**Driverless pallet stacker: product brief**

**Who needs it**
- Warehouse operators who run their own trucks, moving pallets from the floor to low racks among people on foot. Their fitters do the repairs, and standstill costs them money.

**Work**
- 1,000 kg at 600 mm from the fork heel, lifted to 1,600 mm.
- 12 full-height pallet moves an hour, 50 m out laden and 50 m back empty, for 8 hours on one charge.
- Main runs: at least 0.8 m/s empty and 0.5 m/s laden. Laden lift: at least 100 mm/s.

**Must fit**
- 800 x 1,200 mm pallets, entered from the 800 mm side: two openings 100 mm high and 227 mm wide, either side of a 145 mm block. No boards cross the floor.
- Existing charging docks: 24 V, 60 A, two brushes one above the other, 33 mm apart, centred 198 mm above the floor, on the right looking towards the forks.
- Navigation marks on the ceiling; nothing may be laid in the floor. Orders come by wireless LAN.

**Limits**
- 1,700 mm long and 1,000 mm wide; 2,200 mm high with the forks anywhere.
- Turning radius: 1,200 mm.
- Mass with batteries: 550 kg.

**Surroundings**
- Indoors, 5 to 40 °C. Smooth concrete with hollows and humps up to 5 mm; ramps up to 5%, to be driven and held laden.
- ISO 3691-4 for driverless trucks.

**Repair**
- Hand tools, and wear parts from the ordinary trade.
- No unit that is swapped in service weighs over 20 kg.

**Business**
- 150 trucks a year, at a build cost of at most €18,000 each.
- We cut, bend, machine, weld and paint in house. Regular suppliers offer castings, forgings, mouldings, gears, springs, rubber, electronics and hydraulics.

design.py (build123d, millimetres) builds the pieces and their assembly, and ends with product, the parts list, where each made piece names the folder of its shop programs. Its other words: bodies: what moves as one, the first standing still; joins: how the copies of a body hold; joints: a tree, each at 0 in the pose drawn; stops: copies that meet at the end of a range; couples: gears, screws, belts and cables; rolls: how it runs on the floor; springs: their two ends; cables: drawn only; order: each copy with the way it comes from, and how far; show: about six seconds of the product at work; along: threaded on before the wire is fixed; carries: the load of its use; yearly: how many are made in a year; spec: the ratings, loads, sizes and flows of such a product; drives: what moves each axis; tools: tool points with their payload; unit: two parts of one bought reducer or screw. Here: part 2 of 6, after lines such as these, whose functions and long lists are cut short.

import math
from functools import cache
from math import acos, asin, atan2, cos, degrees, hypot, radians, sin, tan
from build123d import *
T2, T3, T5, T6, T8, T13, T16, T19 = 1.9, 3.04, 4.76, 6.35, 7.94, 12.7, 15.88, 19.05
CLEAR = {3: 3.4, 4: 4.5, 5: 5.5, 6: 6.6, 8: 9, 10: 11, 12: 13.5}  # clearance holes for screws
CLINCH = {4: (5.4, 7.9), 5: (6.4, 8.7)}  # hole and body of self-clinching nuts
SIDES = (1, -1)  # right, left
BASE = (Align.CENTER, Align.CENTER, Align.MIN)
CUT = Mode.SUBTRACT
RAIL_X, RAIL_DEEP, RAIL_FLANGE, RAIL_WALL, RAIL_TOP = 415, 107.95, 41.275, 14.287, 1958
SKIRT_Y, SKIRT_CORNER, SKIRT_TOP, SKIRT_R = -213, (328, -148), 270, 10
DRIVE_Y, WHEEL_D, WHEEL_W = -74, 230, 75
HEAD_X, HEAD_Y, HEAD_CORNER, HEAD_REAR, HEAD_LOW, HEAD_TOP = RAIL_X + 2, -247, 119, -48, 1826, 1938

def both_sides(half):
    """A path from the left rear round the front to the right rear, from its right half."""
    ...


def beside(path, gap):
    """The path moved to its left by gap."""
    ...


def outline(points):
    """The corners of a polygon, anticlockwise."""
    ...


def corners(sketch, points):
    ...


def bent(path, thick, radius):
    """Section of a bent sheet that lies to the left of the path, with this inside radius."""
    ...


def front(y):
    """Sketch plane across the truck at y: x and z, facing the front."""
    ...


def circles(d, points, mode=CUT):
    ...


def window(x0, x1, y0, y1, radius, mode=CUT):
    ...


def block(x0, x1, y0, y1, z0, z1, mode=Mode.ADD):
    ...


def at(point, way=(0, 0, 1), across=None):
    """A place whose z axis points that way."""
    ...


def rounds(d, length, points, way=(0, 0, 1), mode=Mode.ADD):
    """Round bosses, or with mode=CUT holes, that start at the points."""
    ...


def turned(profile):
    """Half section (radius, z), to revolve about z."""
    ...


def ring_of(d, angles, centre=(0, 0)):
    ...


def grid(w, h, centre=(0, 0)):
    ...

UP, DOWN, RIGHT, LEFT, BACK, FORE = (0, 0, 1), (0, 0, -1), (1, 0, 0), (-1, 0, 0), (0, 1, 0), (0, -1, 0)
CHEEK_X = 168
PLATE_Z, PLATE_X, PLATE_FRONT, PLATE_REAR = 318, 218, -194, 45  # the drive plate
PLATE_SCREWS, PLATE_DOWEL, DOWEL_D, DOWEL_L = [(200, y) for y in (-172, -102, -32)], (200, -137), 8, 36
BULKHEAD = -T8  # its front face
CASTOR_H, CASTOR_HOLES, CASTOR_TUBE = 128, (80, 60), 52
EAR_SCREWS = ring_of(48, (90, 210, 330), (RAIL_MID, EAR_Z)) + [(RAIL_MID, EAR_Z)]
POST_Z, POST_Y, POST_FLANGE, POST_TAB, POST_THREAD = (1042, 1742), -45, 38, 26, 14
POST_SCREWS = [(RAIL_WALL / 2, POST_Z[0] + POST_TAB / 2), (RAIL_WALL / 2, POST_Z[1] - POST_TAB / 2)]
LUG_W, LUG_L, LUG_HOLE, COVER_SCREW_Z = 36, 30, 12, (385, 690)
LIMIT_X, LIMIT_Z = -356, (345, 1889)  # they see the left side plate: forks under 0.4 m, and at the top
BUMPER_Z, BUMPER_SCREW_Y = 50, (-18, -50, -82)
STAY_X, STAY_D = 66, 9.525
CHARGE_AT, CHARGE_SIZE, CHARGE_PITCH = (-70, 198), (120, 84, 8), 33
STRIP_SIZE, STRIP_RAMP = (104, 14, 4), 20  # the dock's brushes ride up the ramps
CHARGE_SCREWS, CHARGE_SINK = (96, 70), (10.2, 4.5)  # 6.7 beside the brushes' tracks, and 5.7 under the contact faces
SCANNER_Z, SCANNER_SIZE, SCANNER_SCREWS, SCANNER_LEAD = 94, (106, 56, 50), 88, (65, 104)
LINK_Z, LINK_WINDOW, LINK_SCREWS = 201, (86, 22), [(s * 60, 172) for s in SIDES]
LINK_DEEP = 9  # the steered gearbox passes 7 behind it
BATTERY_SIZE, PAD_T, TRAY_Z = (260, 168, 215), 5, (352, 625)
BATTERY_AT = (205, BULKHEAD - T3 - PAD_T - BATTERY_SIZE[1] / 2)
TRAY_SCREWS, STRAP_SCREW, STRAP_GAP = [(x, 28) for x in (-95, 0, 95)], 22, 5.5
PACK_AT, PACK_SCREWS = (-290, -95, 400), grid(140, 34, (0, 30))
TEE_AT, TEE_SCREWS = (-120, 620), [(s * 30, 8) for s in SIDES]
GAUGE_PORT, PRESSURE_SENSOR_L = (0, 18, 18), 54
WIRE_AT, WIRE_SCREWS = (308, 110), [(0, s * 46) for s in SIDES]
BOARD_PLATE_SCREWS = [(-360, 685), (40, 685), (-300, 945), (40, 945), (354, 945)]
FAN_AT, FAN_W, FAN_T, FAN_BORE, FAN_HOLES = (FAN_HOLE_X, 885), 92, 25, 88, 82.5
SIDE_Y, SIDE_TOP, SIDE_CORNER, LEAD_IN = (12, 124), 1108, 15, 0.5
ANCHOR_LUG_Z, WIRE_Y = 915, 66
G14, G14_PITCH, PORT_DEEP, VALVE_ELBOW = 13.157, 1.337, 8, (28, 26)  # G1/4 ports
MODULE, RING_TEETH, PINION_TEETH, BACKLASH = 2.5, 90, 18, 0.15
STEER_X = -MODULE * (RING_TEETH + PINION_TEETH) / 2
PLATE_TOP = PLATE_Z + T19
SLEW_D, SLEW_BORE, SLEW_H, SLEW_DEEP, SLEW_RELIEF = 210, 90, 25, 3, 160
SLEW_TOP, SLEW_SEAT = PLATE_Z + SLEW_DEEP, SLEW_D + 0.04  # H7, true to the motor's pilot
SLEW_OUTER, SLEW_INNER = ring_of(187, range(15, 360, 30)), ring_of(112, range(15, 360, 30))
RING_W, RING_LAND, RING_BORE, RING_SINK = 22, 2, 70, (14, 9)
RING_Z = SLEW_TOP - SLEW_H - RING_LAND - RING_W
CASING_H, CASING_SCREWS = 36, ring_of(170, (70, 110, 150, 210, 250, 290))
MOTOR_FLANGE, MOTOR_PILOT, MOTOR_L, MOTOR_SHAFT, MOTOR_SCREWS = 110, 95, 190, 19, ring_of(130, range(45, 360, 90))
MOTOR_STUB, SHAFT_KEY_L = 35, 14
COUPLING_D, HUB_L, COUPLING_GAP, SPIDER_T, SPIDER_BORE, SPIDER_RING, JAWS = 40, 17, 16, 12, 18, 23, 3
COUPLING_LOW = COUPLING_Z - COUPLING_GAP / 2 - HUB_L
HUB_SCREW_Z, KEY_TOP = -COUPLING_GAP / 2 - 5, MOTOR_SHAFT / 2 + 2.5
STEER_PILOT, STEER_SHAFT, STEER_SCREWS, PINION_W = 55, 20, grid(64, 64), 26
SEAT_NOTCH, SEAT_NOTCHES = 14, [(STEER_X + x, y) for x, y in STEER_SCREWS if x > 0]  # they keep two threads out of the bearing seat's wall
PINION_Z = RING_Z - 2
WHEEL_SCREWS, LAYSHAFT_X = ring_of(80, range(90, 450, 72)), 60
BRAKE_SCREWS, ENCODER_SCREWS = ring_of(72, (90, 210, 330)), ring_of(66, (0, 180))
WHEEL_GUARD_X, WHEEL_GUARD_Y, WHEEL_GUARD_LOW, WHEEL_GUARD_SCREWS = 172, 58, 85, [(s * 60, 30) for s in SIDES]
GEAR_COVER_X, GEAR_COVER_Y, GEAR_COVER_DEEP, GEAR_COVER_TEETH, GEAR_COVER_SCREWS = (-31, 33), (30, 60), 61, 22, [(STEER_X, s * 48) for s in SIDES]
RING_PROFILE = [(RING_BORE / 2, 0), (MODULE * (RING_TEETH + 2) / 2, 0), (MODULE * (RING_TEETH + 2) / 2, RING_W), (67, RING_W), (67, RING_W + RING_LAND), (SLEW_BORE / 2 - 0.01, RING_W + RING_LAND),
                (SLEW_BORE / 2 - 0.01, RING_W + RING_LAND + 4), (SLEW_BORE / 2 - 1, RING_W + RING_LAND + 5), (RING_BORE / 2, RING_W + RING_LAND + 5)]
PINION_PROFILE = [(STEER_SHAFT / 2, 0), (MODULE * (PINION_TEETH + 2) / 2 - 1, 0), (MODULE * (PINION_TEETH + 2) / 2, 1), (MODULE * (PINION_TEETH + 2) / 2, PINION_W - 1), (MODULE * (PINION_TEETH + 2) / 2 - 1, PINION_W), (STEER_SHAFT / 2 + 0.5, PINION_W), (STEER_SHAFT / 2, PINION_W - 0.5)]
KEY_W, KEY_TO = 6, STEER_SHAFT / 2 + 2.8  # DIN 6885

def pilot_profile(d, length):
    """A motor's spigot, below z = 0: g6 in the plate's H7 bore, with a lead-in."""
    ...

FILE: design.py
def gear_outline(teeth):
    """Involute spur teeth of 20 degrees, one of them on +x; the tips stand a little over the blank."""
    pitch = MODULE * teeth / 2
    base, root, tip = pitch * cos(radians(20)), pitch - 1.25 * MODULE, pitch + MODULE + 0.2
    involute = lambda r: tan(acos(min(base / r, 1))) - acos(min(base / r, 1))
    half = lambda r: (math.pi * MODULE / 2 - BACKLASH) / (2 * pitch) + involute(pitch) - involute(r)
    point = lambda r, a: (r * cos(a), r * sin(a))
    start, step = max(base, root), 2 * math.pi / teeth
    radii = (start, (start + tip) / 2, tip)
    with BuildSketch() as gear:
        with BuildLine():
            for k in range(teeth):
                a = k * step
                for s in SIDES:
                    ThreePointArc(*[point(r, a + s * half(r)) for r in radii])
                    if start > root:
                        Line(point(root, a + s * half(start)), point(start, a + s * half(start)))
                Line(point(tip, a - half(tip)), point(tip, a + half(tip)))
                Line(point(root, a + half(start)), point(root, a + step - half(start)))
        make_face()
    return gear.sketch


@cache
def make_drive_blank():
    with BuildPart() as plate:
        with BuildSketch() as flat:
            half = [(PLATE_X, PLATE_FRONT), (PLATE_X, 0), (CHEEK_X, PLATE_REAR)]  # the rear corners clear the rams
            Polygon(*[(x, y - DRIVE_Y) for x, y in both_sides(half)], align=None)
            fillet(flat.vertices(), 12)
            Circle(MOTOR_PILOT / 2, mode=CUT)
            circles(STEER_PILOT, [(STEER_X, 0)])
        extrude(amount=T19)
    return plate.part


@cache
def make_drive_plate():
    blank = make_drive_blank()
    with BuildPart() as plate:
        add(blank)
        with BuildSketch():
            circles(CLEAR[10], [(s * x, y - DRIVE_Y) for s in SIDES for x, y in PLATE_SCREWS], Mode.ADD)
            circles(8, SLEW_OUTER + MOTOR_SCREWS, Mode.ADD)
            circles(DOWEL_D, [(s * PLATE_DOWEL[0], PLATE_DOWEL[1] - DRIVE_Y) for s in SIDES], Mode.ADD)
            circles(6, [(STEER_X + x, y) for x, y in STEER_SCREWS] + [(x, y - DRIVE_Y) for x, y in WHEEL_GUARD_SCREWS] + GEAR_COVER_SCREWS, Mode.ADD)
        extrude(amount=T19, mode=CUT)
        Cylinder(SLEW_SEAT / 2, SLEW_DEEP, align=BASE, mode=CUT)  # centres the outer ring
        rounds(SEAT_NOTCH, SLEW_DEEP, [(x, y, 0) for x, y in SEAT_NOTCHES], UP, CUT)
        Cylinder(SLEW_RELIEF / 2, SLEW_DEEP + 1, align=BASE, mode=CUT)  # frees the inner ring
    return plate.part


@cache
def make_wheel_guard():
    """Shuts the wheel well and the steering gears off from the fork side."""
    x, y, top, bend = WHEEL_GUARD_X, WHEEL_GUARD_Y, PLATE_TOP + T2, 2 * T2 + 1
    with BuildPart() as guard:
        extrude(Plane.YZ * bent([(y, WHEEL_GUARD_LOW), (y, top), (15, top)], T2, T2), amount=x - bend, both=True)
        extrude(Plane.XY.offset(WHEEL_GUARD_LOW) * bent([(x, 2), (x, y), (-x, y), (-x, 2)], T2, T2), amount=PLATE_Z - 2 - WHEEL_GUARD_LOW)
        rounds(CLEAR[6], T2, [(*p, PLATE_TOP) for p in WHEEL_GUARD_SCREWS], UP, CUT)
    return guard.part


@cache
def make_gear_cover():
    """Closes off the mesh of pinion and ring gear from below; the cheek shuts its outer end."""
    (x0, x1), (wall, flange) = GEAR_COVER_X, GEAR_COVER_Y
    path = both_sides([(wall, -GEAR_COVER_DEEP), (wall, 0), (flange, 0)])[::-1]
    with BuildPart() as cover:
        extrude(Plane.YZ.offset(x0) * bent(path, T2, T2), amount=x1 - x0)
        block(GEAR_COVER_TEETH, x1 + 1, -flange, flange, RING_Z - 2 - PLATE_Z, RING_Z + RING_W + 2 - PLATE_Z, CUT)  # the ring gear's teeth pass here
        rounds(CLEAR[6], T2, [(x - STEER_X, y, 0) for x, y in GEAR_COVER_SCREWS], DOWN, CUT)
    return cover.part


@cache
def make_ring_gear():
    teeth = gear_outline(RING_TEETH)
    with BuildPart() as gear:
        revolve(turned(RING_PROFILE), Axis.Z)
        extrude(teeth, amount=2 * RING_W, mode=Mode.INTERSECT)
        with Locations(*[at((x, y, 0), DOWN) for x, y in SLEW_INNER]):
            CounterBoreHole(CLEAR[8] / 2, RING_SINK[0] / 2, RING_SINK[1], RING_W + RING_LAND)
        rounds(10, RING_W, CASING_SCREWS, UP, CUT)
    return gear.part


@cache
def make_pinion():
    teeth = gear_outline(PINION_TEETH)
    with BuildPart() as pinion:
        revolve(turned(PINION_PROFILE), Axis.Z)
        extrude(teeth, amount=PINION_W, mode=Mode.INTERSECT)
        block(0, KEY_TO, -KEY_W / 2, KEY_W / 2, 0, PINION_W, CUT)
    return pinion.part


@cache
def make_gearbox_housing():
    """Helical and bevel wheel gearbox; z is the height above the floor."""
    low, axle = RING_Z - CASING_H, WHEEL_D / 2
    with BuildPart() as housing:
        with BuildSketch(Plane.XY.offset(low)):
            Circle(100)
            circles(114, [(LAYSHAFT_X, 0)], Mode.ADD)
        extrude(amount=CASING_H)
        rounds(RING_BORE, 5, [(0, 0, RING_Z)])
        rounds(172, 50, [(42, 0, axle)], RIGHT)
        rounds(80, 26, [(16, 0, axle)], RIGHT)
        block(42, 92, -36, 36, axle, low)
        with BuildSketch(Plane.XZ):  # a rib
            Polygon((92, axle - 50), (112, low), (92, low), align=None)
        extrude(amount=5, both=True)
        rounds(162, 38, [(48, 0, axle)], RIGHT, CUT)
        rounds(40.1, 33, [(16, 0, axle)], RIGHT, CUT)
        rounds(20.1, 80, [(LAYSHAFT_X, 0, low + 8)], DOWN, CUT)
        rounds(102, 22, [(LAYSHAFT_X, 0, low + 7)], UP, CUT)
        rounds(20.1, CASING_H, [(0, 0, low + 7)], UP, CUT)
        rounds(COUPLING_D + 6, HUB_L, [(0, 0, COUPLING_LOW - 1)], UP, CUT)
        with Locations(*[at((x, y, low), DOWN) for x, y in CASING_SCREWS]):
            CounterBoreHole(CLEAR[10] / 2, 9, 11, CASING_H)
    return housing.part


@cache
def make_gearbox_input():
    low = RING_Z - CASING_H + 8
    with BuildPart() as shaft:
        rounds(20, COUPLING_LOW - low, [(0, 0, low)])
        rounds(MOTOR_SHAFT, HUB_L, [(0, 0, COUPLING_LOW)])
        chamfer(shaft.edges().sort_by(Axis.Z)[-1], LEAD_IN)
        block(-KEY_W / 2, KEY_W / 2, 0, KEY_TOP, COUPLING_LOW + 1, COUPLING_LOW + 1 + SHAFT_KEY_L)
    return shaft.part


def jaw_outline(count):
    """So many of the coupling's jaws, one of them on +x."""
    with BuildSketch() as jaws:
        with PolarLocations(0, count):
            Polygon((0, 0), *ring_of(2 * COUPLING_D, (-45 / JAWS, 45 / JAWS)), align=None)
        Circle(COUPLING_D / 2, mode=Mode.INTERSECT)
        Circle(SPIDER_RING / 2, mode=CUT)
    return jaws.sketch


@cache
def make_coupling_hub():
    """z = 0 is the middle of the coupling; it slides onto its shaft, and a set screw bears on the key."""
    jaws, face = jaw_outline(JAWS), -COUPLING_GAP / 2
    with BuildPart() as hub:
        rounds(COUPLING_D, HUB_L, [(0, 0, face)], DOWN)
        extrude(Plane.XY.offset(face) * jaws, amount=SPIDER_T / 2 - face)
        with Locations(at((0, 0, face - HUB_L), DOWN)):
            CounterSinkHole(MOTOR_SHAFT / 2 + 0.01, MOTOR_SHAFT / 2 + 0.3, HUB_L, 90)
        block(-MOTOR_SHAFT / 2 - 2.8, 0, -KEY_W / 2, KEY_W / 2, face - HUB_L, face, CUT)
        rounds(5, COUPLING_D / 2, [(0, 0, HUB_SCREW_Z)], LEFT, CUT)
    return hub.part


@cache
def make_coupling_spider():
    jaws = jaw_outline(2 * JAWS)
    with BuildPart() as spider:
        with BuildSketch():
            Circle(COUPLING_D / 2 - 0.2)
            Circle(SPIDER_BORE / 2, mode=CUT)
            add(jaws, mode=CUT)
        extrude(amount=SPIDER_T / 2, both=True)
    return spider.part


@cache
def make_gearbox_layshaft():
    low = RING_Z - CASING_H
    with BuildPart() as shaft:
        rounds(99.6, 20, [(LAYSHAFT_X, 0, low + 8)])
        rounds(20, low + 8 - WHEEL_D / 2 - 58, [(LAYSHAFT_X, 0, WHEEL_D / 2 + 58)])
    return shaft.part


@cache
def make_gearbox_output():
    """Along z: wheel pilot, flange, shaft and crown wheel."""
    with BuildPart() as shaft:
        revolve(turned([(0, -8), (19, -8), (20, -7), (20, 0), (52, 0), (52, 14), (20, 14), (20, 76), (55, 76), (55, 70.3), (80, 70.3), (80, 85.8), (0, 85.8)]), Axis.Z)
        rounds(12, 14, WHEEL_SCREWS, UP, CUT)
    return shaft.part


@cache
def make_drive_wheel_hub():
    w = WHEEL_W / 2
    with BuildPart() as hub:
        revolve(turned([(20, -12), (84, -12), (87, -w), (95, -w), (95, w), (89, w), (87, 0), (20, 0)]), Axis.Z)
        rounds(CLEAR[12], 12, WHEEL_SCREWS, DOWN, CUT)
    return hub.part


@cache
def make_drive_wheel_tyre():
    with BuildPart() as tyre:
        Cylinder(WHEEL_D / 2, WHEEL_W)
        fillet(tyre.edges().filter_by(GeomType.CIRCLE), 8)
        Cylinder(95, WHEEL_W, mode=CUT)
    return tyre.part


@cache
def make_traction_stator():
    with BuildPart() as motor:
        with BuildSketch():
            RectangleRounded(MOTOR_FLANGE, MOTOR_FLANGE, 8)
            circles(CLEAR[8], MOTOR_SCREWS)
        extrude(amount=12)
        Cylinder(MOTOR_FLANGE / 2 - 0.5, MOTOR_L, align=BASE)
        revolve(turned(pilot_profile(MOTOR_PILOT, 4)), Axis.Z)
        block(-22, 22, -72, -45, 125, 175)  # power and sensor sockets
        rounds(62, 130, [(0, 0, 28)], UP, CUT)
        rounds(MOTOR_SHAFT + 0.1, MOTOR_L + 4, [(0, 0, -4)], UP, CUT)
        rounds(4, 12, [(x, y, MOTOR_L) for x, y in BRAKE_SCREWS], DOWN, CUT)
    return motor.part


@cache
def make_traction_rotor():
    with BuildPart() as rotor:
        rounds(MOTOR_SHAFT, MOTOR_L + MOTOR_STUB, [(0, 0, -MOTOR_STUB)])
        chamfer(rotor.edges().sort_by(Axis.Z)[0], LEAD_IN)
        rounds(SPRING_BRAKE_BORE, 26, [(0, 0, MOTOR_L)])
        rounds(10, 38, [(0, 0, MOTOR_L + 26)])
        rounds(60, 129.6, [(0, 0, 28.2)])
        block(-KEY_W / 2, KEY_W / 2, -KEY_TOP, 0, 2 - MOTOR_STUB, 2 - MOTOR_STUB + SHAFT_KEY_L)  # keys for the coupling and the brake
        block(-SPRING_BRAKE_KEY / 2, SPRING_BRAKE_KEY / 2, 0, SPRING_BRAKE_BORE / 2 + 2, MOTOR_L + 7, MOTOR_L + 23)
    return rotor.part


@cache
def make_traction_encoder():
    """Hollow-shaft encoder on a spring plate, screwed to the brake's back."""
    with BuildPart() as encoder:
        with BuildSketch():
            SlotOverall(76, 14)
            circles(CLEAR[3], ENCODER_SCREWS)
        extrude(amount=1.5)
        Cylinder(29, 28, align=BASE)
        Cylinder(5.05, 24, align=BASE, mode=CUT)
        rounds(12, 14, [(0, -26, 16)], FORE)
    return encoder.part


@cache
def make_steering_motor():
    """Servo motor with planetary gearbox and absolute encoder."""
    with BuildPart() as motor:
        with BuildSketch():
            RectangleRounded(78, 78, 6)
            circles(CLEAR[6], STEER_SCREWS)
        extrude(amount=10)
        Cylinder(36, 85, align=BASE)
        with BuildSketch(Plane.XY.offset(85)):
            Rectangle(60, 60)
            chamfer(vertices(), 9)
        extrude(amount=125)
        revolve(turned(pilot_profile(STEER_PILOT, 34)), Axis.Z)
        block(-14, 14, -44, -28, 165, 200)
        rounds(25.1, 60, [(0, 0, -34)], UP, CUT)
        rounds(50, 20, [(0, 0, 14)], UP, CUT)
    return motor.part


@cache
def make_steering_shaft():
    low = PINION_Z - PLATE_TOP
    with BuildPart() as shaft:
        revolve(turned([(0, low + 0.5), (STEER_SHAFT / 2, low + 0.5), (STEER_SHAFT / 2, low + PINION_W), (12.5, low + PINION_W), (12.5, 14.2), (24, 14.2), (24, 33.8), (0, 33.8)]), Axis.Z)
        block(0, STEER_SHAFT / 2 + 2.5, -KEY_W / 2, KEY_W / 2, low + 3, low + PINION_W - 3)
        rounds(8, 19, [(0, 0, low + 0.5)], UP, CUT)
    return shaft.part


# ---------------------------------------------------------------- power, control and sensors
TRAY_LIP, TRAY_BACK, TRAY_PLAY, STRAP_W = 24, 45, 2.8, 30
STRAP_SLOT, FOAM_T, FOAM_L, LIP_FOAM = 12, 8, 140, (15, 4)  # the foam takes up the 2 mm by which batteries differ
PAD_X, PAD_LOW, PAD_R, PAD_HOLE = 120, 7, 3, 16
BMS_AT = (-50, -40)  # the battery's bus socket
MOTOR_STUDS = [(11, -40), (38, -10)]  # plus and minus on the pump motor
SPACER_L, CLIP_H, CLIP_Z = 15, 7.5, (1290, 1650)
BOARD_PLATE = BULKHEAD - SPACER_L - T5  # its front face
BOARD_AT, BOARD_SIZE, BOARD_T, BOARD_R, STANDOFF_L = (-85, 775), (140, 100), 1.6, 3, 12
BOARD_HOLES = [(k * (BOARD_SIZE[0] / 2 - 5), s * (BOARD_SIZE[1] / 2 - 5)) for k in (-1, 0, 1) for s in SIDES]
BOARD_PLUGS = {"pump": (-50, -42), "valve": (-34, -42), "zero": (45, -42), "head": (-44, 42), "forks": (-17, 42), "can": (15, 42), "enable": (35, 42), "supply": (51, 42)}
UNITS = {  # x, z, width, height, depth, terminals, turned
    "Traction drive": (-265, 765, 150, 110, 55, 7, 0),
    "Steering drive": (-255, 885, 120, 70, 40, 5, 0),
    "Navigation computer": (-80, 900, 140, 90, 50, 10, 0),
    "Main contactor": (22, 775, 64, 48, 70, 4, 90),
    "Fuse holder": (-70, 695, 90, 28, 30, 3, 0),
    "Branch fuses": (-265, 688, 110, 28, 30, 4, 0),
    "DC converter": (120, 922, 80, 56, 32, 7, 0),
    "Safety relay": (259, 922, 136, 56, 48, 16, 0),
}


def unit_holes(w, h):
    return grid(w + 12, h - 16) if h > 60 else [(s * (w / 2 + 6), 0) for s in SIDES]


def unit_terminals(w, h, deep, count):
    return [(w * ((k + 1) / (count + 1) - 0.5), min(h / 6, 10) - h / 2, deep - 2) for k in range(count)]


def unit_screws(name):
    x, z, w, h, *_, turn = UNITS[name]
    return [(x - v, z + u) if turn else (x + u, z + v) for u, v in unit_holes(w, h)]


@cache
def make_battery_tray():
    x, rear = BATTERY_SIZE[0] / 2 + TRAY_PLAY + T3, BULKHEAD - BATTERY_AT[1]
    nose, bend = -BATTERY_SIZE[1] / 2 - TRAY_PLAY - T3, 2 * T3 + 1
    with BuildPart() as tray:
        extrude(Plane.YZ * bent([(nose, TRAY_LIP), (nose, 0), (rear, 0), (rear, TRAY_BACK)], T3, T3), amount=x - bend, both=True)
        extrude(front(rear - bend) * bent([(-x, TRAY_LIP), (-x, 0), (x, 0), (x, TRAY_LIP)], T3, T3), amount=rear - nose - 2 * bend)
        rounds(CLEAR[8], T3, [(x, rear, z) for x, z in TRAY_SCREWS], FORE, CUT)
    return tray.part


@cache
def make_battery_pad():
    with BuildPart() as pad:
        with BuildSketch(front(BATTERY_SIZE[1] / 2 + PAD_T)):
            window(-PAD_X, PAD_X, PAD_LOW, TRAY_BACK, PAD_R, Mode.ADD)
            circles(PAD_HOLE, TRAY_SCREWS)
        extrude(amount=PAD_T)
    return pad.part


@cache
def make_battery_strap():
    rear, nose = BULKHEAD - BATTERY_AT[1], -BATTERY_SIZE[1] / 2 - TRAY_PLAY
    with BuildPart() as strap:
        extrude(Plane.YZ * bent([(nose, -25), (nose, 0), (rear, 0), (rear, STRAP_SCREW + 14)], T3, T3), amount=STRAP_W / 2, both=True)
        with BuildSketch(front(rear)):
            with Locations((0, STRAP_SCREW)):
                SlotOverall(STRAP_SLOT, CLEAR[6], rotation=90)
        extrude(amount=T3, mode=CUT)
    return strap.part


@cache
def make_strap_pad():
    with BuildPart() as pad:
        block(-STRAP_W / 2, STRAP_W / 2, -FOAM_L / 2, FOAM_L / 2, -FOAM_T, 0)
    return pad.part


@cache
def make_tray_pad():
    with BuildPart() as pad:
        Box(LIP_FOAM[0], FOAM_L, LIP_FOAM[1], align=BASE)
    return pad.part


@cache
def make_battery():
    with BuildPart() as battery:
        Box(*BATTERY_SIZE, align=BASE)
        chamfer(battery.edges(), 4)
        rounds(18, 10, [(s * 100, 45, BATTERY_SIZE[2]) for s in SIDES])
        rounds(14, 5, [(*BMS_AT, BATTERY_SIZE[2])])
    return battery.part


@cache
def make_board_plate():
    with BuildPart() as plate:
        with BuildSketch(front(BOARD_PLATE + T5)) as flat:
            Polygon((-375, 670), (55, 670), (55, 885), (367, 885), (367, 960), (-320, 960), (-375, 905), align=None)
            fillet(flat.vertices(), 6)
            circles(CLEAR[6], BOARD_PLATE_SCREWS)
            circles(4, [p for name in UNITS for p in unit_screws(name)])
            circles(4.2, [(BOARD_AT[0] + x, BOARD_AT[1] + z) for x, z in BOARD_HOLES])
        extrude(amount=T5)
    return plate.part


@cache
def make_interface_board():
    with BuildPart() as board:
        with BuildSketch():
            RectangleRounded(*BOARD_SIZE, BOARD_R)
            circles(3.2, BOARD_HOLES)
        extrude(amount=BOARD_T)
    return board.part


@cache
def make_unit(w, h, deep, terminals, fins=0):
    """A cased electrical unit on a flange with ears; its terminals stand along the lower edge."""
    with BuildPart() as unit:
        with BuildSketch():
            RectangleRounded(w + 24, h, 3)
            circles(CLEAR[4], unit_holes(w, h))
        extrude(amount=3)
        with BuildSketch():
            RectangleRounded(w, h, 2)
        extrude(amount=deep)
        block(-w / 2, w / 2, -h / 2, -h / 2 + min(h / 3, 20), deep - 12, deep, CUT)
        rounds(7, 10, unit_terminals(w, h, deep, terminals), DOWN)
        if fins:
            with Locations((0, 14, deep)):
                with GridLocations(w / (fins + 1), 0, fins, 1):
                    Box(5, h - 36, 16, mode=CUT)
    return unit.part


@cache
def make_power_pack():
    """Tank, valve block with lowering valve and its flow regulator, motor and starting contactor."""
    rear = BULKHEAD - PACK_AT[1]
    with BuildPart() as pack:
        rounds(130, 215, [(0, 0, 0)], DOWN)
        fillet(pack.edges().group_by(Axis.Z)[0], 15)
        block(-55, 55, -55, rear, 0, 60)
        block(-82, 82, rear - 12, rear, 0, 60)
        rounds(114, 185, [(0, 0, 60)])
        rounds(32, 40, [(20, -55, 30)], FORE)
        rounds(22, 20, [(-25, -55, 30)], FORE)
        rounds(20, 14, [(55, -30, 30)], RIGHT)
        rounds(44, 60, [(0, -72, 150)])
        rounds(8, 12, [(s * 11, -76, 210) for s in SIDES] + [(*p, 245) for p in MOTOR_STUDS])
        extrude(Plane.YZ.offset(MOTOR_STUDS[0][0]) * bent([(-82, 216), (-62, 216), (-62, 251), (MOTOR_STUDS[0][1] + 7, 251)], 2, 2), amount=7, both=True)  # link from the contactor to the motor's plus stud
        rounds(CLEAR[8], 12, [(x, rear, z) for x, z in PACK_SCREWS], FORE, CUT)
    return pack.part


@cache
def make_fan():
    """Frame, rotor and finger guard are drawn as one."""
    with BuildPart() as fan:
        with BuildSketch():
            RectangleRounded(FAN_W, FAN_W, 4)
            circles(FAN_BORE, [(0, 0)])
            circles(CLEAR[4], grid(FAN_HOLES, FAN_HOLES))
        extrude(amount=FAN_T)
        rounds(37, FAN_T - 1, [(0, 0, 1)])
        with PolarLocations(30, 7):
            with Locations((0, 0, 11)):
                Box(25, 22, 1.2, rotation=(40, 0, 0))
        with BuildSketch(Plane.XY.offset(FAN_T)):
            for d in (76, 63, 50):
                Circle(d / 2)
                Circle(d / 2 - 1.5, mode=CUT)
            Rectangle(FAN_W, 2)
            Rectangle(2, FAN_W)
        extrude(amount=-2)
    return fan.part


@cache
def make_hose_tee():
    """On the bulkhead's back: the inlet passes through it, two outlets point down, and a G1/4 gauge port up."""
    with BuildPart() as tee:
        block(-38, 38, 0, 32, -18, 18)
        rounds(18, 28, [(0, 0, 0)], FORE)
        rounds(18, 16, [(s * 14, 18, -18) for s in SIDES], DOWN)
        rounds(CLEAR[6], 32, [(x, 0, z) for x, z in TEE_SCREWS], BACK, CUT)
        rounds(G14, PORT_DEEP + 4, [GAUGE_PORT], DOWN, CUT)
    return tee.part


@cache
def make_pressure_sensor():
    with BuildPart() as sensor:
        with BuildSketch():
            RegularPolygon(19 / 2, 6, major_radius=False)
        extrude(amount=10)
        rounds(G14, PORT_DEEP, [(0, 0, 0)], DOWN)
        rounds(18.5, PRESSURE_SENSOR_L - 14, [(0, 0, 0)])
        rounds(12, PRESSURE_SENSOR_L, [(0, 0, 0)])
    return sensor.part


@cache
def make_wire_encoder():
    with BuildPart() as encoder:
        block(-24, 24, 0, 4, -54, 54)
        block(-24, 24, 0, 78, -30, 30)
        rounds(10, 10, [(0, WIRE_Y, 30)])
        rounds(CLEAR[6], 4, [(0, 0, z) for _, z in WIRE_SCREWS], BACK, CUT)
    return encoder.part


@cache
def make_sensor(d, length):
    """Threaded barrel sensor; its face is z = 0, the plug is at the other end."""
    with BuildPart() as sensor:
        rounds(d, length - 8, [(0, 0, 0)], DOWN)
        rounds(9, length, [(0, 0, 0)], DOWN)
    return sensor.part


@cache
def make_cable_clip():
    with BuildPart() as clip:
        Box(20, 20, 3, align=BASE)
        rounds(10, 8, [(0, -4, CLIP_H)], BACK)
        rounds(6, 8, [(0, -4, CLIP_H)], BACK, CUT)
    return clip.part


@cache
def make_junction_box():
    with BuildPart() as box:
        with BuildSketch():
            RectangleRounded(74, 30, 4)
            circles(CLEAR[4], [(s * 31, 0) for s in SIDES])
        extrude(amount=3)
        Box(50, 30, 16, align=BASE)
    return box.part


# ---------------------------------------------------------------- red cover, cap and panel
COVER_X, COVER_Y, COVER_REAR = 402, -205, -1
COVER_CORNER = (328, -144)  # where the cut corner leaves the front, and where it meets the side
COVER_R = 16
CAP_TOP, SLOPE_Z, SLOPE_TILT = 1000, 868, 56
CAP_WALL, CAP_BEVEL, CAP_R = 3, 11, 20
CAP_REAR, CAP_HOLE = -9, 7
POCKET_X, POCKET_Y, POCKET_D, POCKET_DEEP, POCKET_DRAFT = 345, -27, 52, 18, 10
RECESS_DEEP, PANEL_LEDGE = 3, 14
PANEL_HALF = [(300, 19), (324, 48), (298, 105), (262, 140)]  # across, and up the slope
PANEL_R = 22
PANEL_SEAM = 175
PANEL_STUDS = [(s * x, up) for s in SIDES for x, up in ((205, 26), (195, 133), (297, 90), (110, 26), (110, 133))]
SLOPE = Plane((0, COVER_Y, SLOPE_Z), (1, 0, 0), (0, -sin(radians(SLOPE_TILT)), cos(radians(SLOPE_TILT))))
COVER_PATH = both_sides([(COVER_CORNER[0], COVER_Y), (COVER_X, COVER_CORNER[1]), (COVER_X, COVER_REAR)])


def cap_planes(inset=0):
    """Top, slope and the bevels along the cap's rim, moved in by inset."""
    top = Plane.XY.offset(CAP_TOP)
    planes = [top, SLOPE]
    for s in SIDES:
        side = Plane((s * COVER_X, 0, 0), z_dir=(s, 0, 0))
        corner = Plane((s * COVER_X, COVER_CORNER[1], 0), z_dir=(s * (COVER_CORNER[1] - COVER_Y), COVER_CORNER[0] - COVER_X, 0))
        for a, b, width in ((top, side, CAP_BEVEL), (SLOPE, side, CAP_BEVEL), (SLOPE, corner, CAP_BEVEL / 3)):
            planes.append(Plane(a.intersect(b).position, z_dir=a.z_dir + b.z_dir).offset(-width * 0.7))
    return [p.offset(-inset) for p in planes]


def panel_outline(grow=0):
    with BuildSketch() as outline:
        Polygon(*PANEL_HALF, *[(-x, up) for x, up in PANEL_HALF[::-1]], align=None)
        fillet(outline.vertices(), PANEL_R)
        if grow:
            offset(amount=grow)
    return outline.sketch


@cache
def cap_form(inset=0):
    """The cap's outer face as a solid, or its inner face with inset, before the rim is trimmed."""
    floor = SLOPE_Z - 30
    with BuildPart() as form:
        with Locations((0, 30, floor)):
            Box(2 * COVER_X + 400, 400, 300, align=(Align.CENTER, Align.MAX, Align.MIN))
        for plane in cap_planes(inset):
            split(bisect_by=plane, keep=Keep.BOTTOM)
        fillet([e for e in form.edges() if e.center().Z > floor + 1 and e.center().Y < 29], CAP_R - inset)
        for level, grow in ((0.5, 2 * RECESS_DEEP + 2), (-RECESS_DEEP, 1)):
            with BuildSketch(SLOPE.offset(level - inset)):
                add(panel_outline(grow + 0.24 * inset))
        loft(ruled=True, mode=CUT)
        with BuildSketch(Plane.XY.offset(CAP_TOP)):
            with Locations(*[(s * POCKET_X, POCKET_Y + 50) for s in SIDES]):
                SlotCenterToCenter(100, POCKET_D + 2 * inset / cos(radians(POCKET_DRAFT)), rotation=90)
        extrude(amount=-POCKET_DEEP - inset, taper=POCKET_DRAFT, mode=CUT)
        pockets = form.edges().filter_by(lambda e: all(abs(abs(v.X) - POCKET_X) < POCKET_D / 2 + 4 and v.Y > POCKET_Y - POCKET_D for v in e.vertices()) and e.center().Y < 29)
        fillet(pockets.filter_by_position(Axis.Z, CAP_TOP - POCKET_DEEP - inset - 0.1, CAP_TOP - POCKET_DEEP - inset + 0.1), 2 + inset)
        fillet(pockets.filter_by_position(Axis.Z, CAP_TOP - inset - 0.1, CAP_TOP - inset + 0.1), 5 - inset)
    return form.part


def cap_plan():
    with BuildSketch() as plan:
        Polygon(*[(x, min(y, CAP_REAR)) for x, y in COVER_PATH], align=None)
        fillet(plan.vertices().filter_by(lambda v: v.Y < CAP_REAR - 1), COVER_R)
    return plan.sketch

@cache
def make_cap():
    outer, inner, plan, window = cap_form(), cap_form(CAP_WALL), cap_plan(), panel_outline(-PANEL_LEDGE)
    with BuildPart() as cap:
        add(outer)
        add(inner, mode=CUT)
        extrude(plan, amount=2 * CAP_TOP, mode=Mode.INTERSECT)
        with BuildSketch(SLOPE):
            add(window)
            with Locations(*PANEL_STUDS):
                Circle(CLEAR[4] / 2)
        extrude(amount=-15, mode=CUT)
        rounds(CAP_HOLE, 30, [(s * POCKET_X, BULKHEAD - LUG_HOLE, CAP_TOP) for s in SIDES], DOWN, CUT)
    return cap.part


VENTS = [(46, 232, 559, 22), (46, 208, 509, 22), (46, 153, 460, 17)]  # from x, to x, z, height
UPRIGHT_VENT = (206, 705, 22, 82)
SLIT, SIDE_SLITS, PEEP = (192, 400, 80), (328, 449, 628, 753), (-170, 322)
SIDE_HOLES = [(-34, z) for z in (491, 718)]
MAT_X, MAT_Z, MAT_T = 255, (435, 765), 3


def under_cap(x, y):
    """Height of the cap's underside."""
    return min(p.origin.Z - (p.z_dir.X * (x - p.origin.X) + p.z_dir.Y * (y - p.origin.Y)) / p.z_dir.Z for p in cap_planes(CAP_WALL))


def cover_edge():
    """Upright cutters across the wall, from the cover's top edge upward, round the whole cover."""
    with BuildLine() as face:
        FilletPolyline(*COVER_PATH, radius=COVER_R)
    stations = []
    for edge in face.wire().order_edges():
        side = edge.geom_type == GeomType.LINE and abs((edge % 0).X) < 0.01
        marks = [0] + ([0.5] if edge.geom_type == GeomType.CIRCLE else [])
        if side:  # the edge breaks where the slope meets the top
            x, y0, y1 = (edge @ 0).X, (edge @ 0).Y, (edge @ 1).Y
            knee = SKIRT_CORNER[1] + (under_cap(x, COVER_REAR) - under_cap(x, SKIRT_CORNER[1] + 15)) / tan(radians(SLOPE_TILT)) + 15
            marks += sorted((knee + k - y0) / (y1 - y0) for k in (-5, 9))
        elif edge.geom_type == GeomType.LINE and abs((edge % 0).Y) < 0.01:  # the front rises between the corners' bevels, and shuts the seam
            marks += [2 * CAP_R / edge.length, 1 - 2 * CAP_R / edge.length]
        stations += [(edge @ m, edge % m) for m in marks]
    stations.append((edge @ 1, edge % 1))
    return [(p, Vector(way.Y, -way.X, 0), under_cap(p.X, p.Y) - 0.6) for p, way in stations]


@cache
def make_cover():
    edge = cover_edge()
    with BuildPart() as cover:
        extrude(Plane.XY.offset(SKIRT_TOP) * bent(COVER_PATH, T2, COVER_R - T2), amount=CAP_TOP - SKIRT_TOP)
        for point, out, z in edge:
            with BuildSketch(Plane((point.X, point.Y, z), out, out.cross(Vector(UP)))):
                Rectangle(10, 200, align=(Align.CENTER, Align.MIN))
        loft(ruled=True, mode=CUT)
        with BuildSketch(front(COVER_Y)):
            for s in SIDES:
                for x0, x1, z, high in VENTS:
                    window(s * x0, s * x1, z - high / 2, z + high / 2, 4, Mode.ADD)
                with Locations((s * UPRIGHT_VENT[0], UPRIGHT_VENT[1])):
                    RectangleRounded(*UPRIGHT_VENT[2:], 4)
            with Locations(SLIT[:2]):
                SlotOverall(SLIT[2], 3, rotation=90)
            circles(6, [PEEP], Mode.ADD)
        extrude(amount=-T2, mode=CUT)
        with BuildSketch(Plane.YZ):
            circles(CLEAR[6], [(BULKHEAD - LUG_HOLE, z) for z in COVER_SCREW_Z], Mode.ADD)
            circles(4, SIDE_HOLES, Mode.ADD)
            with Locations(*[(-22, z) for z in SIDE_SLITS]):
                SlotOverall(26, 3)
        extrude(amount=RAIL_X, both=True, mode=CUT)
    return cover.part


BRACKET_STUDS = [(x, up) for x, up in PANEL_STUDS if up == PANEL_STUDS[0][1]]
BRACKET_X, BRACKET_LOW, BRACKET_UP, TAB_X, TAB_Z, TAB_DEEP = 217, 838, 32.5, 54, 822, 44
SOCKET_SIZE, SOCKET_Y, PANEL_PLUG = (80, 30, 26, 9), COVER_Y + 27, (44, 16, 26)


@cache
def make_hood_bracket():
    """Welded into the cover, it takes the panel's lower studs, so cover and cap come off as one hood. Its tab carries the panel's socket."""
    wall, seat = COVER_Y + T2, SLOPE.offset(-RECESS_DEEP - CAP_WALL)
    top = seat.from_local_coords((0, BRACKET_UP))
    knee = top.Z - (top.Y - wall) * tan(radians(SLOPE_TILT))
    with BuildPart() as bracket:
        extrude(Plane.YZ * bent([(top.Y, top.Z), (wall, knee), (wall, BRACKET_LOW)], T3, T3), amount=BRACKET_X, both=True)
        extrude(Plane.YZ * bent([(wall, BRACKET_LOW), (wall, TAB_Z), (wall + TAB_DEEP, TAB_Z)], T3, T3), amount=TAB_X, both=True)
        with BuildSketch(seat):
            circles(CLEAR[4], BRACKET_STUDS, Mode.ADD)
        extrude(amount=-T3, mode=CUT)
        rounds(4, T3, [(x, SOCKET_Y, TAB_Z) for x, _ in unit_holes(*SOCKET_SIZE[:2])], UP, CUT)
    return bracket.part


@cache
def make_panel_socket():
    """The panel's leads end on its terminals; the plug goes into its back."""
    w, h, deep, _ = SOCKET_SIZE
    body = make_unit(*SOCKET_SIZE)
    with BuildPart() as socket:
        add(body)
        with Locations((0, h / 2, deep / 2)):
            Box(PANEL_PLUG[0] - 6, 20, PANEL_PLUG[1] - 6, mode=CUT)
        block(-2, 2, h / 2 - 10, h / 2, deep / 2, deep / 2 + PANEL_PLUG[1] / 2 - 1, CUT)  # keyway
    return socket.part


@cache
def make_panel_plug():
    w, h, long = PANEL_PLUG
    with BuildPart() as plug:
        block(-w / 2, w / 2, 0, long, -h / 2, h / 2)
        fillet(plug.edges().filter_by(Axis.Y), 3)
        block(3 - w / 2, w / 2 - 3, -9, 0, 3 - h / 2, h / 2 - 3)
        block(-1.9, 1.9, -9, 0, 0, h / 2 - 1.2)  # key
    return plug.part


@cache
def make_filter_mat():
    with BuildPart() as mat:
        with BuildSketch(front(COVER_Y + T2 + MAT_T)):
            window(-MAT_X, MAT_X, *MAT_Z, 10, Mode.ADD)
        extrude(amount=MAT_T)
    return mat.part


PANEL = SLOPE.offset(T2 - RECESS_DEEP)  # the panel's face
STOP_BUTTONS, KEY_AT, SELECTOR_AT = [(s * 282, 53) for s in SIDES], (-136, 53), (136, 53)
RED_BUTTONS, GREEN_BUTTONS = [(-248, 109), (136, 109)], [(-136, 109), (248, 109)]
DISPLAY_AT, DISPLAY_SIZE, DISPLAY_BODY, DISPLAY_SCREWS = (0, 80), (195, 78, 8), (160, 56, 30), (178, 56)
DISC_D, DISC_T, BUTTON_HOLE = 56, 0.8, 22.3


def panel_plate(x0, x1):
    plate = panel_outline()
    with BuildPart() as panel:
        with BuildSketch(Plane.XY.offset(-T2)):
            add(plate)
            keyed = RED_BUTTONS + GREEN_BUTTONS + [KEY_AT, SELECTOR_AT]
            circles(BUTTON_HOLE, STOP_BUTTONS + keyed)  # IEC 60947-5-1, with its notch
            with Locations(*[(x, up + 11) for x, up in keyed]):
                Rectangle(3.2, 3.9, mode=CUT)
            with Locations(DISPLAY_AT):
                RectangleRounded(DISPLAY_BODY[0] + 1, DISPLAY_BODY[1] + 1, 2, mode=CUT)
            circles(CLINCH[4][0], grid(*DISPLAY_SCREWS, DISPLAY_AT))
            circles(4, PANEL_STUDS)
            window(x0, x1, 0, 200, 1, Mode.INTERSECT)
        extrude(amount=T2)
    return panel.part


@cache
def make_panel():
    return panel_plate(-PANEL_SEAM, PANEL_SEAM)


@cache
def make_panel_end():
    return panel_plate(PANEL_SEAM + 0.5, COVER_X)


def light_bar():
    with BuildSketch() as bar:
        SlotArc(Edge.make_three_point_arc((-72, 23), (0, 31), (72, 23)), 6)
    return bar.sketch


@cache
def make_light_bar():
    with BuildPart() as glass:
        extrude(light_bar(), amount=1)
    return glass.part


@cache
def make_display():
    w, h, t = DISPLAY_SIZE
    with BuildPart() as display:
        with BuildSketch():
            RectangleRounded(w, h, 20)
            circles(CLEAR[4], grid(*DISPLAY_SCREWS))
        extrude(amount=t)
        with BuildSketch():
            RectangleRounded(*DISPLAY_BODY[:2], 2)
        extrude(amount=-DISPLAY_BODY[2])
        with BuildSketch(Plane.XY.offset(t)):  # keys
            circles(10, [(x, -30) for x in range(-54, 55, 27)] + [(s * 78, up) for s in SIDES for up in (-11, 7)], Mode.ADD)
        extrude(amount=1.5)
        block(-63, 63, -20, 16, t - 1, t, CUT)
        extrude(Plane.XY.offset(t) * light_bar(), amount=-1, mode=CUT)
    return display.part


@cache
def make_display_glass(w, h):
    with BuildPart() as glass:
        Box(w, h, 1, align=BASE)
    return glass.part


@cache
def make_stop_disc():
    with BuildPart() as disc:
        Cylinder(DISC_D / 2, DISC_T, align=BASE)
        Cylinder(BUTTON_HOLE / 2, DISC_T, align=BASE, mode=CUT)
    return disc.part


@cache
def make_selector_knob():
    with BuildPart() as knob:
        rounds(KEY_SELECTOR_SWITCH_FACE, 9, [(0, 0, 2)])
        with BuildSketch(Plane.XY.offset(9.5)):
            RectangleRounded(34, 30, 6)
        extrude(amount=8)
        with BuildSketch(Plane.XY.offset(17.5)):
            SlotOverall(30, 8, rotation=90)
        extrude(amount=10)
    return knob.part


# ---------------------------------------------------------------- bumper, scanner and charging plate
TUBE, TUBE_WALL, BUMPER_Y, BUMPER_R = 15.875, 1.5, -285, 135  # pushed home, its contact edge is still 2 ahead of the scanner hood
BUMPER_TRAVEL, BUMPER_GAP, BUMPER_ACCESS = 30, 3, 9.2  # it gives way against two springs, squarely or by 2 degrees about its far end
BUMPER_X, BUMPER_END = RAIL_X + BUMPER_GAP + TUBE / 2, BUMPER_SCREW_Y[-1] - BUMPER_TRAVEL - 8
BUMPER_HOLES = [((s * STAY_X, BUMPER_Y - TUBE / 2, 0), BACK) for s in SIDES]
SLIDE_H, SLIDE_END, SLIDE_SCREW, SLIDE_SHOULDER, TONGUE = 18, -5, 6, 12, (25, 9.5)
STAY_START, STAY_L, STAY_THREAD = BUMPER_Y + TUBE / 2, 74, 12
STAY_PROFILE = [(0, 0), (STAY_D / 2, 0), (STAY_D / 2, STAY_L - 1), (STAY_D / 2 - 1, STAY_L), (0, STAY_L)]
STAY_WASHER = (10.5, 20, 2)  # the spring's seat, over the slot
SPRING_D, SPRING_WIRE, SPRING_COILS, SPRING_FREE, SPRING_L = 15, 1.2, 10, 78, SKIRT_Y - STAY_START - STAY_WASHER[2]  # 13 N each at rest, 37 N pushed home
EDGE_SIZE = (7, 12)
HOOD_DEEP, HOOD_WINDOW, HOOD_SCREWS = 55, (72, 34), [(-14, z) for z in (14, 36)]
SCANNER_PLUG, PLUG_NECK = (SCANNER_LEAD[0], SCANNER_LEAD[1] - SCANNER_Z, 16, 38), 8  # x, y, diameter and length of its plug housing


def bumper_line(out, end):
    with BuildLine() as line:
        FilletPolyline(*both_sides([(BUMPER_X + out, BUMPER_Y - out), (BUMPER_X + out, end)]), radius=BUMPER_R + out)
    return line.wire()


@cache
def make_bumper():
    path = bumper_line(0, BUMPER_END)
    with BuildPart() as bumper:
        with BuildSketch(Plane(path @ 0, RIGHT, path % 0)):
            RectangleRounded(TUBE, TUBE, 2 * TUBE_WALL)
            RectangleRounded(TUBE - 2 * TUBE_WALL, TUBE - 2 * TUBE_WALL, TUBE_WALL, mode=CUT)
        sweep(path=path)
        for point, way in BUMPER_HOLES:  # each screw's head passes the first wall and clamps the second
            rounds(CLEAR[5], TUBE, [point], way, CUT)
            rounds(BUMPER_ACCESS, TUBE / 2, [point], way, CUT)
    return bumper.part


@cache
def make_slide_bar():
    """Its tongue is welded into the tube's end, and its slot runs on three shoulder screws."""
    (long, high), half = TONGUE, SLIDE_H / 2
    side = [(BUMPER_END - long, high / 2), (BUMPER_END, high / 2), (BUMPER_END, half), (SLIDE_END, half)]
    with BuildPart() as bar:
        with BuildSketch(Plane.YZ) as flat:
            Polygon(*outline(side + [(y, -z) for y, z in side[::-1]]), align=None)
            fillet(corners(flat, [(SLIDE_END, s * half) for s in SIDES]), 4)
            ends = (BUMPER_SCREW_Y[0] + SLIDE_SCREW / 2, BUMPER_SCREW_Y[-1] - SLIDE_SCREW / 2 - BUMPER_TRAVEL)
            with Locations((sum(ends) / 2, 0)):
                SlotOverall(ends[0] - ends[1], CLEAR[SLIDE_SCREW], mode=CUT)
        extrude(amount=T5 / 2, both=True)
    return bar.part


@cache
def make_bumper_stay():
    with BuildPart() as stay:
        revolve(turned(STAY_PROFILE), Axis.Z)
        rounds(5, STAY_THREAD, [(0, 0, 0)], UP, CUT)
    return stay.part


@cache
def make_bumper_spring():
    return make_sleeve(SPRING_D - 2 * SPRING_WIRE, SPRING_D, SPRING_L)


@cache
def make_safety_edge():
    path = bumper_line(TUBE / 2 + EDGE_SIZE[0] / 2, BUMPER_END - 2)
    with BuildPart() as edge:
        with BuildSketch(Plane(path @ 0, RIGHT, path % 0)):
            RectangleRounded(*EDGE_SIZE, 2.5)
        sweep(path=path)
    return edge.part


@cache
def make_scanner():
    """Its back is z = 0 and y is up."""
    w, h, deep = SCANNER_SIZE
    with BuildPart() as scanner:
        with BuildSketch():
            RectangleRounded(w, h, 4)
            circles(CLEAR[4], [(s * SCANNER_SCREWS / 2, 0) for s in SIDES])
        extrude(amount=deep)
        rounds(8, deep - 8, [(s * SCANNER_SCREWS / 2, 0, deep) for s in SIDES], DOWN, CUT)
        block(-HOOD_WINDOW[0] / 2 + 2, HOOD_WINDOW[0] / 2 - 2, -HOOD_WINDOW[1] / 2 + 2, HOOD_WINDOW[1] / 2 - 2, deep - 8, deep, CUT)
        rounds(16, 5, [(s * 18, 0, deep - 8) for s in SIDES])
        x, y, d, long = SCANNER_PLUG
        rounds(d, long, [(x, y, 0)])
        block(w / 2, x, y - PLUG_NECK / 2, y + PLUG_NECK / 2, 4, long - 4)
        for s in SIDES:
            rounds(4, 8, [(s * w / 2, *p) for p in HOOD_SCREWS], (-s, 0, 0), CUT)
    return scanner.part


@cache
def make_scanner_hood():
    x, top, low = SCANNER_SIZE[0] / 2 + T2 + 0.05, SCANNER_SIZE[1] / 2 + T2 + 2, -SCANNER_SIZE[1] / 2 - 2
    bend = 2 * T2 + 0.6
    with BuildPart() as hood:
        extrude(front(top - bend) * bent([(x, 0.5), (x, HOOD_DEEP), (-x, HOOD_DEEP), (-x, 0.5)], T2, T2), amount=top - bend - low)
        extrude(Plane.YZ * bent([(top, 0.5), (top, HOOD_DEEP), (0, HOOD_DEEP)], T2, T2), amount=x - bend, both=True)
        with BuildSketch(Plane.XY.offset(HOOD_DEEP)):
            RectangleRounded(*HOOD_WINDOW, 3)
        extrude(amount=-T2, mode=CUT)
        rounds(CLEAR[4], 2 * x, [(-x, *p) for p in HOOD_SCREWS], RIGHT, CUT)
        with BuildSketch(Plane.YZ.offset(x)):
            window(SCANNER_PLUG[1] - PLUG_NECK / 2 - 1, SCANNER_PLUG[1] + PLUG_NECK / 2 + 1, -5, SCANNER_PLUG[3] - 1, 2, Mode.ADD)
        extrude(amount=-T2, mode=CUT)
    return hood.part


@cache
def make_data_link():
    """Infrared link to the docking station, behind the skirt's window; its face is z = 0."""
    with BuildPart() as link:
        block(-68, 68, -37, 17, -LINK_DEEP, 0)
        with BuildSketch():
            RectangleRounded(LINK_WINDOW[0] - 1, LINK_WINDOW[1] - 1, 5.5)
        extrude(amount=T6)
        rounds(10, 2, [(s * 14, 0, T6) for s in SIDES], DOWN, CUT)  # lenses
        rounds(4, LINK_DEEP - 1.5, [(x, z - LINK_Z, 0) for x, z in LINK_SCREWS], DOWN, CUT)
    return link.part


@cache
def make_charging_plate():
    with BuildPart() as plate:
        with BuildSketch():
            RectangleRounded(*CHARGE_SIZE[:2], 4)
            circles(8, [(0, s * CHARGE_PITCH / 2) for s in SIDES])
        extrude(amount=CHARGE_SIZE[2])
        with Locations(*[(*p, CHARGE_SIZE[2]) for p in grid(*CHARGE_SCREWS)]):
            CounterBoreHole(CLEAR[5] / 2, CHARGE_SINK[0] / 2, CHARGE_SINK[1])
    return plate.part


@cache
def make_charging_strip():
    (long, wide, thick), seat = STRIP_SIZE, CHARGE_SIZE[2]
    with BuildPart() as strip:
        with BuildSketch(Plane.XZ):
            Polygon(*outline(both_sides([(long / 2, seat), (long / 2, seat + 0.8), (long / 2 - STRIP_RAMP, seat + thick)])), align=None)
        extrude(amount=wide / 2, both=True)
        rounds(8, seat + 18, [(0, 0, -18)])
    return strip.part


# ---------------------------------------------------------------- mast guard and top housing
PANE_X, PANE_T, PANE_R, PANE_HOLE, PANE_SCREW_X = 408, 6, 8, 7, 393
PANE_Z, PANE_SCREW_Z = (POST_Z[0] - 13, HEAD_LOW - 6), [sum(POST_Z) / 2 + k * 230 for k in (-1, 0, 1)]  # no gap takes a finger
SILL_X, SILL_GAP, SILL_R = RAIL_X, 2, 3
HEAD_PATH = both_sides([(HEAD_X - HEAD_CORNER, HEAD_Y), (HEAD_X, HEAD_Y + HEAD_CORNER), (HEAD_X, RAIL_DEEP)])
FLOOR_TOP, LID_TOP = HEAD_LOW + T2, HEAD_TOP + T3
HINGE_X, HINGE_Y, HINGE_SIZE, HINGE_HOLES, HINGE_PIN = 184, -80.5, (50, 54, 4.5), (30, 32), 5
HINGE_SCREWS = [p for s in SIDES for p in grid(*HINGE_HOLES, (s * HINGE_X, HINGE_Y))]
LID_OPENING = (-38, 38, -217, -95)
LID_OPEN = 180 - degrees(atan2(RAIL_TOP - LID_TOP - HINGE_PIN, -HINGE_Y) - asin(HINGE_PIN / hypot(RAIL_TOP - LID_TOP - HINGE_PIN, HINGE_Y)))  # until it lies on the rails
LAMP_AT, LAMP_SIZE, LAMP_SCREWS = (-66, 1884), (38, 90, 16), 60
CAMERA_Y, CAMERA_SIZE, CAMERA_SCREWS = -156, (64, 112, 97), (48, 90)
HORN_Y, RADIO_AT, HUB_AT, ANTENNA_AT, ANTENNA_L = -230, (215, -140), (-215, -140), (330, -160), 108
HARNESS_X, HARNESS_Z = 392, 1846
FLOOR_SCREWS = grid(*CAMERA_SCREWS, (0, CAMERA_Y)) + [(s * 20, HORN_Y) for s in SIDES] + [(x + s * 35, y) for x, y in (RADIO_AT, HUB_AT) for s in SIDES]
GROMMETS = [(s * HARNESS_X, HARNESS_Z) for s in SIDES] + [(LIMIT_X, LIMIT_Z[1])]
HORN_SLOTS, SLOT_PITCH, SLOT_TOP, SLOT_W = (40, 55, 70, 85), 21, 1916, 7
SLANT_SLOTS, CORNER_SLOTS, CORNER_SLOT_END = (170, 201, 232), (81, 66, 47, 30), 113


@cache
def make_guard_post():
    """Upright about z = 0; the right and the left one are the same piece."""
    x, half = RAIL_X + T3, (POST_Z[1] - POST_Z[0]) / 2
    with BuildPart() as post:
        extrude(bent([(x - POST_FLANGE, POST_Y), (x, POST_Y), (x, 16)], T3, T3), amount=half, both=True)
        block(RAIL_X, x, 2, 16, POST_TAB - half, half - POST_TAB, CUT)
        rounds(CLEAR[6], T3, [(RAIL_X, y, z - sum(POST_Z) / 2) for y, z in POST_SCREWS], RIGHT, CUT)
        rounds(CLINCH[5][0], T3, [(PANE_SCREW_X, POST_Y, z - sum(POST_Z) / 2) for z in PANE_SCREW_Z], BACK, CUT)
    return post.part


@cache
def make_guard_pane():
    with BuildPart() as pane:
        with BuildSketch(front(POST_Y)):
            window(-PANE_X, PANE_X, *PANE_Z, PANE_R, Mode.ADD)
            circles(PANE_HOLE, [(s * PANE_SCREW_X, z) for s in SIDES for z in PANE_SCREW_Z])
        extrude(amount=PANE_T)
    return pane.part


@cache
def make_guard_sill():  # clear like the pane, it shuts the room between the pane and the cross member
    with BuildPart() as sill:
        with BuildSketch(Plane.XY.offset(PANE_Z[0])):
            window(-SILL_X, SILL_X, POST_Y, -SILL_GAP, SILL_R, Mode.ADD)
        extrude(amount=PANE_T)
    return sill.part


@cache
def make_head_housing():
    with BuildPart() as housing:
        extrude(Plane.XY.offset(HEAD_LOW) * bent(HEAD_PATH, T2, 2), amount=HEAD_TOP - HEAD_LOW)
        with BuildSketch(Plane.YZ):  # the ears taper
            Polygon((10, HEAD_TOP), (RAIL_DEEP, HEAD_TOP - 28), (RAIL_DEEP, HEAD_TOP), align=None)
            Polygon((RAIL_DEEP - 28, HEAD_LOW), (RAIL_DEEP, HEAD_LOW), (RAIL_DEEP, HEAD_LOW + 20), align=None)
            circles(CLEAR[8], EAR_SCREWS, Mode.ADD)
            circles(CLEAR[4], [(LAMP_AT[0], LAMP_AT[1] + s * LAMP_SCREWS / 2) for s in SIDES], Mode.ADD)
            circles(10, [LAMP_AT], Mode.ADD)
        extrude(amount=HEAD_X, both=True, mode=CUT)
        with BuildSketch(front(HEAD_Y)):
            for k, length in enumerate(HORN_SLOTS):
                with Locations((0, SLOT_TOP - k * SLOT_PITCH)):
                    SlotOverall(length, SLOT_W)
            for s in SIDES:
                with Locations(*[(s * x, 1886) for x in SLANT_SLOTS]):
                    SlotOverall(44, SLOT_W + 1, rotation=90 - s * 30)
        extrude(amount=-T2, mode=CUT)
        for s in SIDES:
            with BuildSketch(Plane((s * (HEAD_X - HEAD_CORNER), HEAD_Y, 0), (1, s, 0), (s, -1, 0))):
                for k, length in enumerate(CORNER_SLOTS):
                    with Locations((s * (CORNER_SLOT_END - length / 2), SLOT_TOP - k * SLOT_PITCH)):
                        SlotOverall(length, SLOT_W)
            extrude(amount=-T2, mode=CUT)
    return housing.part


@cache
def make_head_floor():
    inner = beside(HEAD_PATH, T2 + 0.1)
    section = bent([(HEAD_Y, HEAD_LOW), (HEAD_REAR, HEAD_LOW), (HEAD_REAR, HEAD_TOP), (HINGE_Y + 0.5, HEAD_TOP)], T2, 2)
    with BuildPart() as floor:
        extrude(Plane.YZ * section, amount=HEAD_X, both=True)
        with BuildSketch(Plane.XY.offset(HEAD_LOW)) as plan:
            Polygon(*inner, align=None)
            fillet(corners(plan, inner[1:-1]), 4)
        extrude(amount=HEAD_TOP - HEAD_LOW, mode=Mode.INTERSECT)
        with BuildSketch(Plane.XY.offset(HEAD_LOW)):
            circles(CLEAR[4], FLOOR_SCREWS, Mode.ADD)
            circles(8.4, [ANTENNA_AT], Mode.ADD)
        extrude(amount=T2, mode=CUT)
        rounds(CLINCH[5][0], T2, [(x, y, HEAD_TOP) for x, y in HINGE_SCREWS if y > HINGE_Y], DOWN, CUT)
        rounds(14, T2, [(x, HEAD_REAR, z) for x, z in GROMMETS], FORE, CUT)
    return floor.part


@cache
def make_lid_strip():
    with BuildPart() as strip:
        with BuildSketch(Plane.XY.offset(HEAD_TOP)):
            window(-HEAD_X, HEAD_X, HINGE_Y + 0.5, HEAD_REAR, 1, Mode.ADD)
            circles(CLEAR[5], [p for p in HINGE_SCREWS if p[1] > HINGE_Y])
        extrude(amount=T3)
    return strip.part


@cache
def make_lid():
    with BuildPart() as lid:
        with BuildSketch(Plane.XY.offset(HEAD_TOP)) as flat:
            Polygon(*[(x, min(y, HINGE_Y - 0.5)) for x, y in HEAD_PATH], align=None)
            fillet(flat.vertices(), 2 + T2)
            window(*LID_OPENING, 4)
            circles(CLINCH[5][0], [p for p in HINGE_SCREWS if p[1] < HINGE_Y])
        extrude(amount=T3)
    return lid.part


@cache
def make_hinge_leaf(side):
    """Die-cast surface hinge; side 1 is the fixed leaf, with the outer knuckles and the pin."""
    w, span, t = HINGE_SIZE
    with BuildPart() as leaf:
        with BuildSketch():
            window(-w / 2, w / 2, side * (HINGE_PIN + 0.3), side * span / 2, 3, Mode.ADD)
        extrude(amount=t)
        for x0, x1 in ((-w / 2 + 3, -8.1), (8.1, w / 2 - 3)) if side > 0 else ((-8, 8),):
            rounds(2 * HINGE_PIN - 0.6, x1 - x0, [(x0, 0, HINGE_PIN)], RIGHT)
            block(x0, x1, side * 1, side * 8, 0, t)
        rounds(4 if side > 0 else 4.1, w - 8, [(4 - w / 2, 0, HINGE_PIN)], RIGHT, Mode.ADD if side > 0 else CUT)
        with Locations(*[(s * HINGE_HOLES[0] / 2, side * HINGE_HOLES[1] / 2, t) for s in SIDES]):
            CounterSinkHole(CLEAR[5] / 2, 5.6, t, 90)
    return leaf.part


@cache
def make_lamp():
    with BuildPart() as lamp:
        Box(*LAMP_SIZE, align=BASE)
        fillet(lamp.edges().filter_by(Axis.Y).group_by(Axis.Z)[-1], 11)
        rounds(4, 9, [(0, s * LAMP_SCREWS / 2, 0) for s in SIDES], UP, CUT)
    return lamp.part


@cache
def make_camera():
    with BuildPart() as camera:
        Box(*CAMERA_SIZE, align=BASE)
        fillet(camera.edges().filter_by(Axis.Z), 5)
        rounds(38, 10, [(0, -28, CAMERA_SIZE[2])])
        rounds(28, 3, [(0, -28, CAMERA_SIZE[2] + 10)], DOWN, CUT)
        rounds(4, 10, grid(*CAMERA_SCREWS), UP, CUT)
    return camera.part


@cache
def make_camera_light():
    with BuildPart() as light:
        block(-22, 22, 4, 36, CAMERA_SIZE[2], CAMERA_SIZE[2] + 8)
    return light.part


@cache
def make_head_unit(w, deep, high, span):
    with BuildPart() as unit:
        Box(w, deep, high, align=BASE)
        fillet(unit.edges().filter_by(Axis.Z), 3)
        rounds(4, 10, [(s * span / 2, 0, 0) for s in SIDES], UP, CUT)
    return unit.part


@cache
def make_antenna():
    with BuildPart() as antenna:
        revolve(turned([(0, -ANTENNA_L), (2, -ANTENNA_L), (3, -60), (4.5, -55), (4.5, -14), (6.5, -12), (6.5, 0), (4, 0), (4, 12), (0, 12)]), Axis.Z)
    return antenna.part


# ---------------------------------------------------------------- catalogue units
SWIVEL_CASTOR_PLATE_D = 80  # wheel diameter
SWIVEL_CASTOR_PLATE_W = 30  # tread width
SWIVEL_CASTOR_PLATE_H = CASTOR_H  # total height, level floor to plate top
SWIVEL_CASTOR_PLATE_PL = 100  # plate length
SWIVEL_CASTOR_PLATE_PW = 85  # plate width
SWIVEL_CASTOR_PLATE_PT = 5  # plate thickness
SWIVEL_CASTOR_PLATE_HX = 80  # bolt holes apart, along the plate's length
SWIVEL_CASTOR_PLATE_HY = 60  # bolt holes apart, along its width
SWIVEL_CASTOR_PLATE_HOLE = 9  # bolt hole
SWIVEL_CASTOR_PLATE_OFF = 36  # axle behind the swivel axis
SWIVEL_CASTOR_PLATE_HUB = 40  # hub length, between the fork's legs
SWIVEL_CASTOR_PLATE_AXLE = 10  # axle bolt
SWIVEL_CASTOR_PLATE_T = 2.5  # fork sheet thickness
SWIVEL_CASTOR_PLATE_RACE = 64  # diameter of the swivel bearing
SWIVEL_CASTOR_PLATE_RH = 35  # from the plate down to the fork's crown
SWIVEL_CASTOR_PLATE_CUP = 10  # height of the lower ball race
CASTOR_DROOP, CASTOR_RISE = 8, 18  # from a level floor; the rise takes a 10 step and 3 of tread wear with 5 to spare
CASTOR_STEM, CASTOR_LEDGE, CASTOR_ROOF = 40, 10, 41  # the stem slides in a tube that stands up through the deck
CASTOR_SPRING_D, CASTOR_WIRE, CASTOR_SEAT = 33, 4, -20  # 6 active coils, 18 N/mm, free length 78: 160 N hanging, 300 N on a level floor, 620 N pushed home
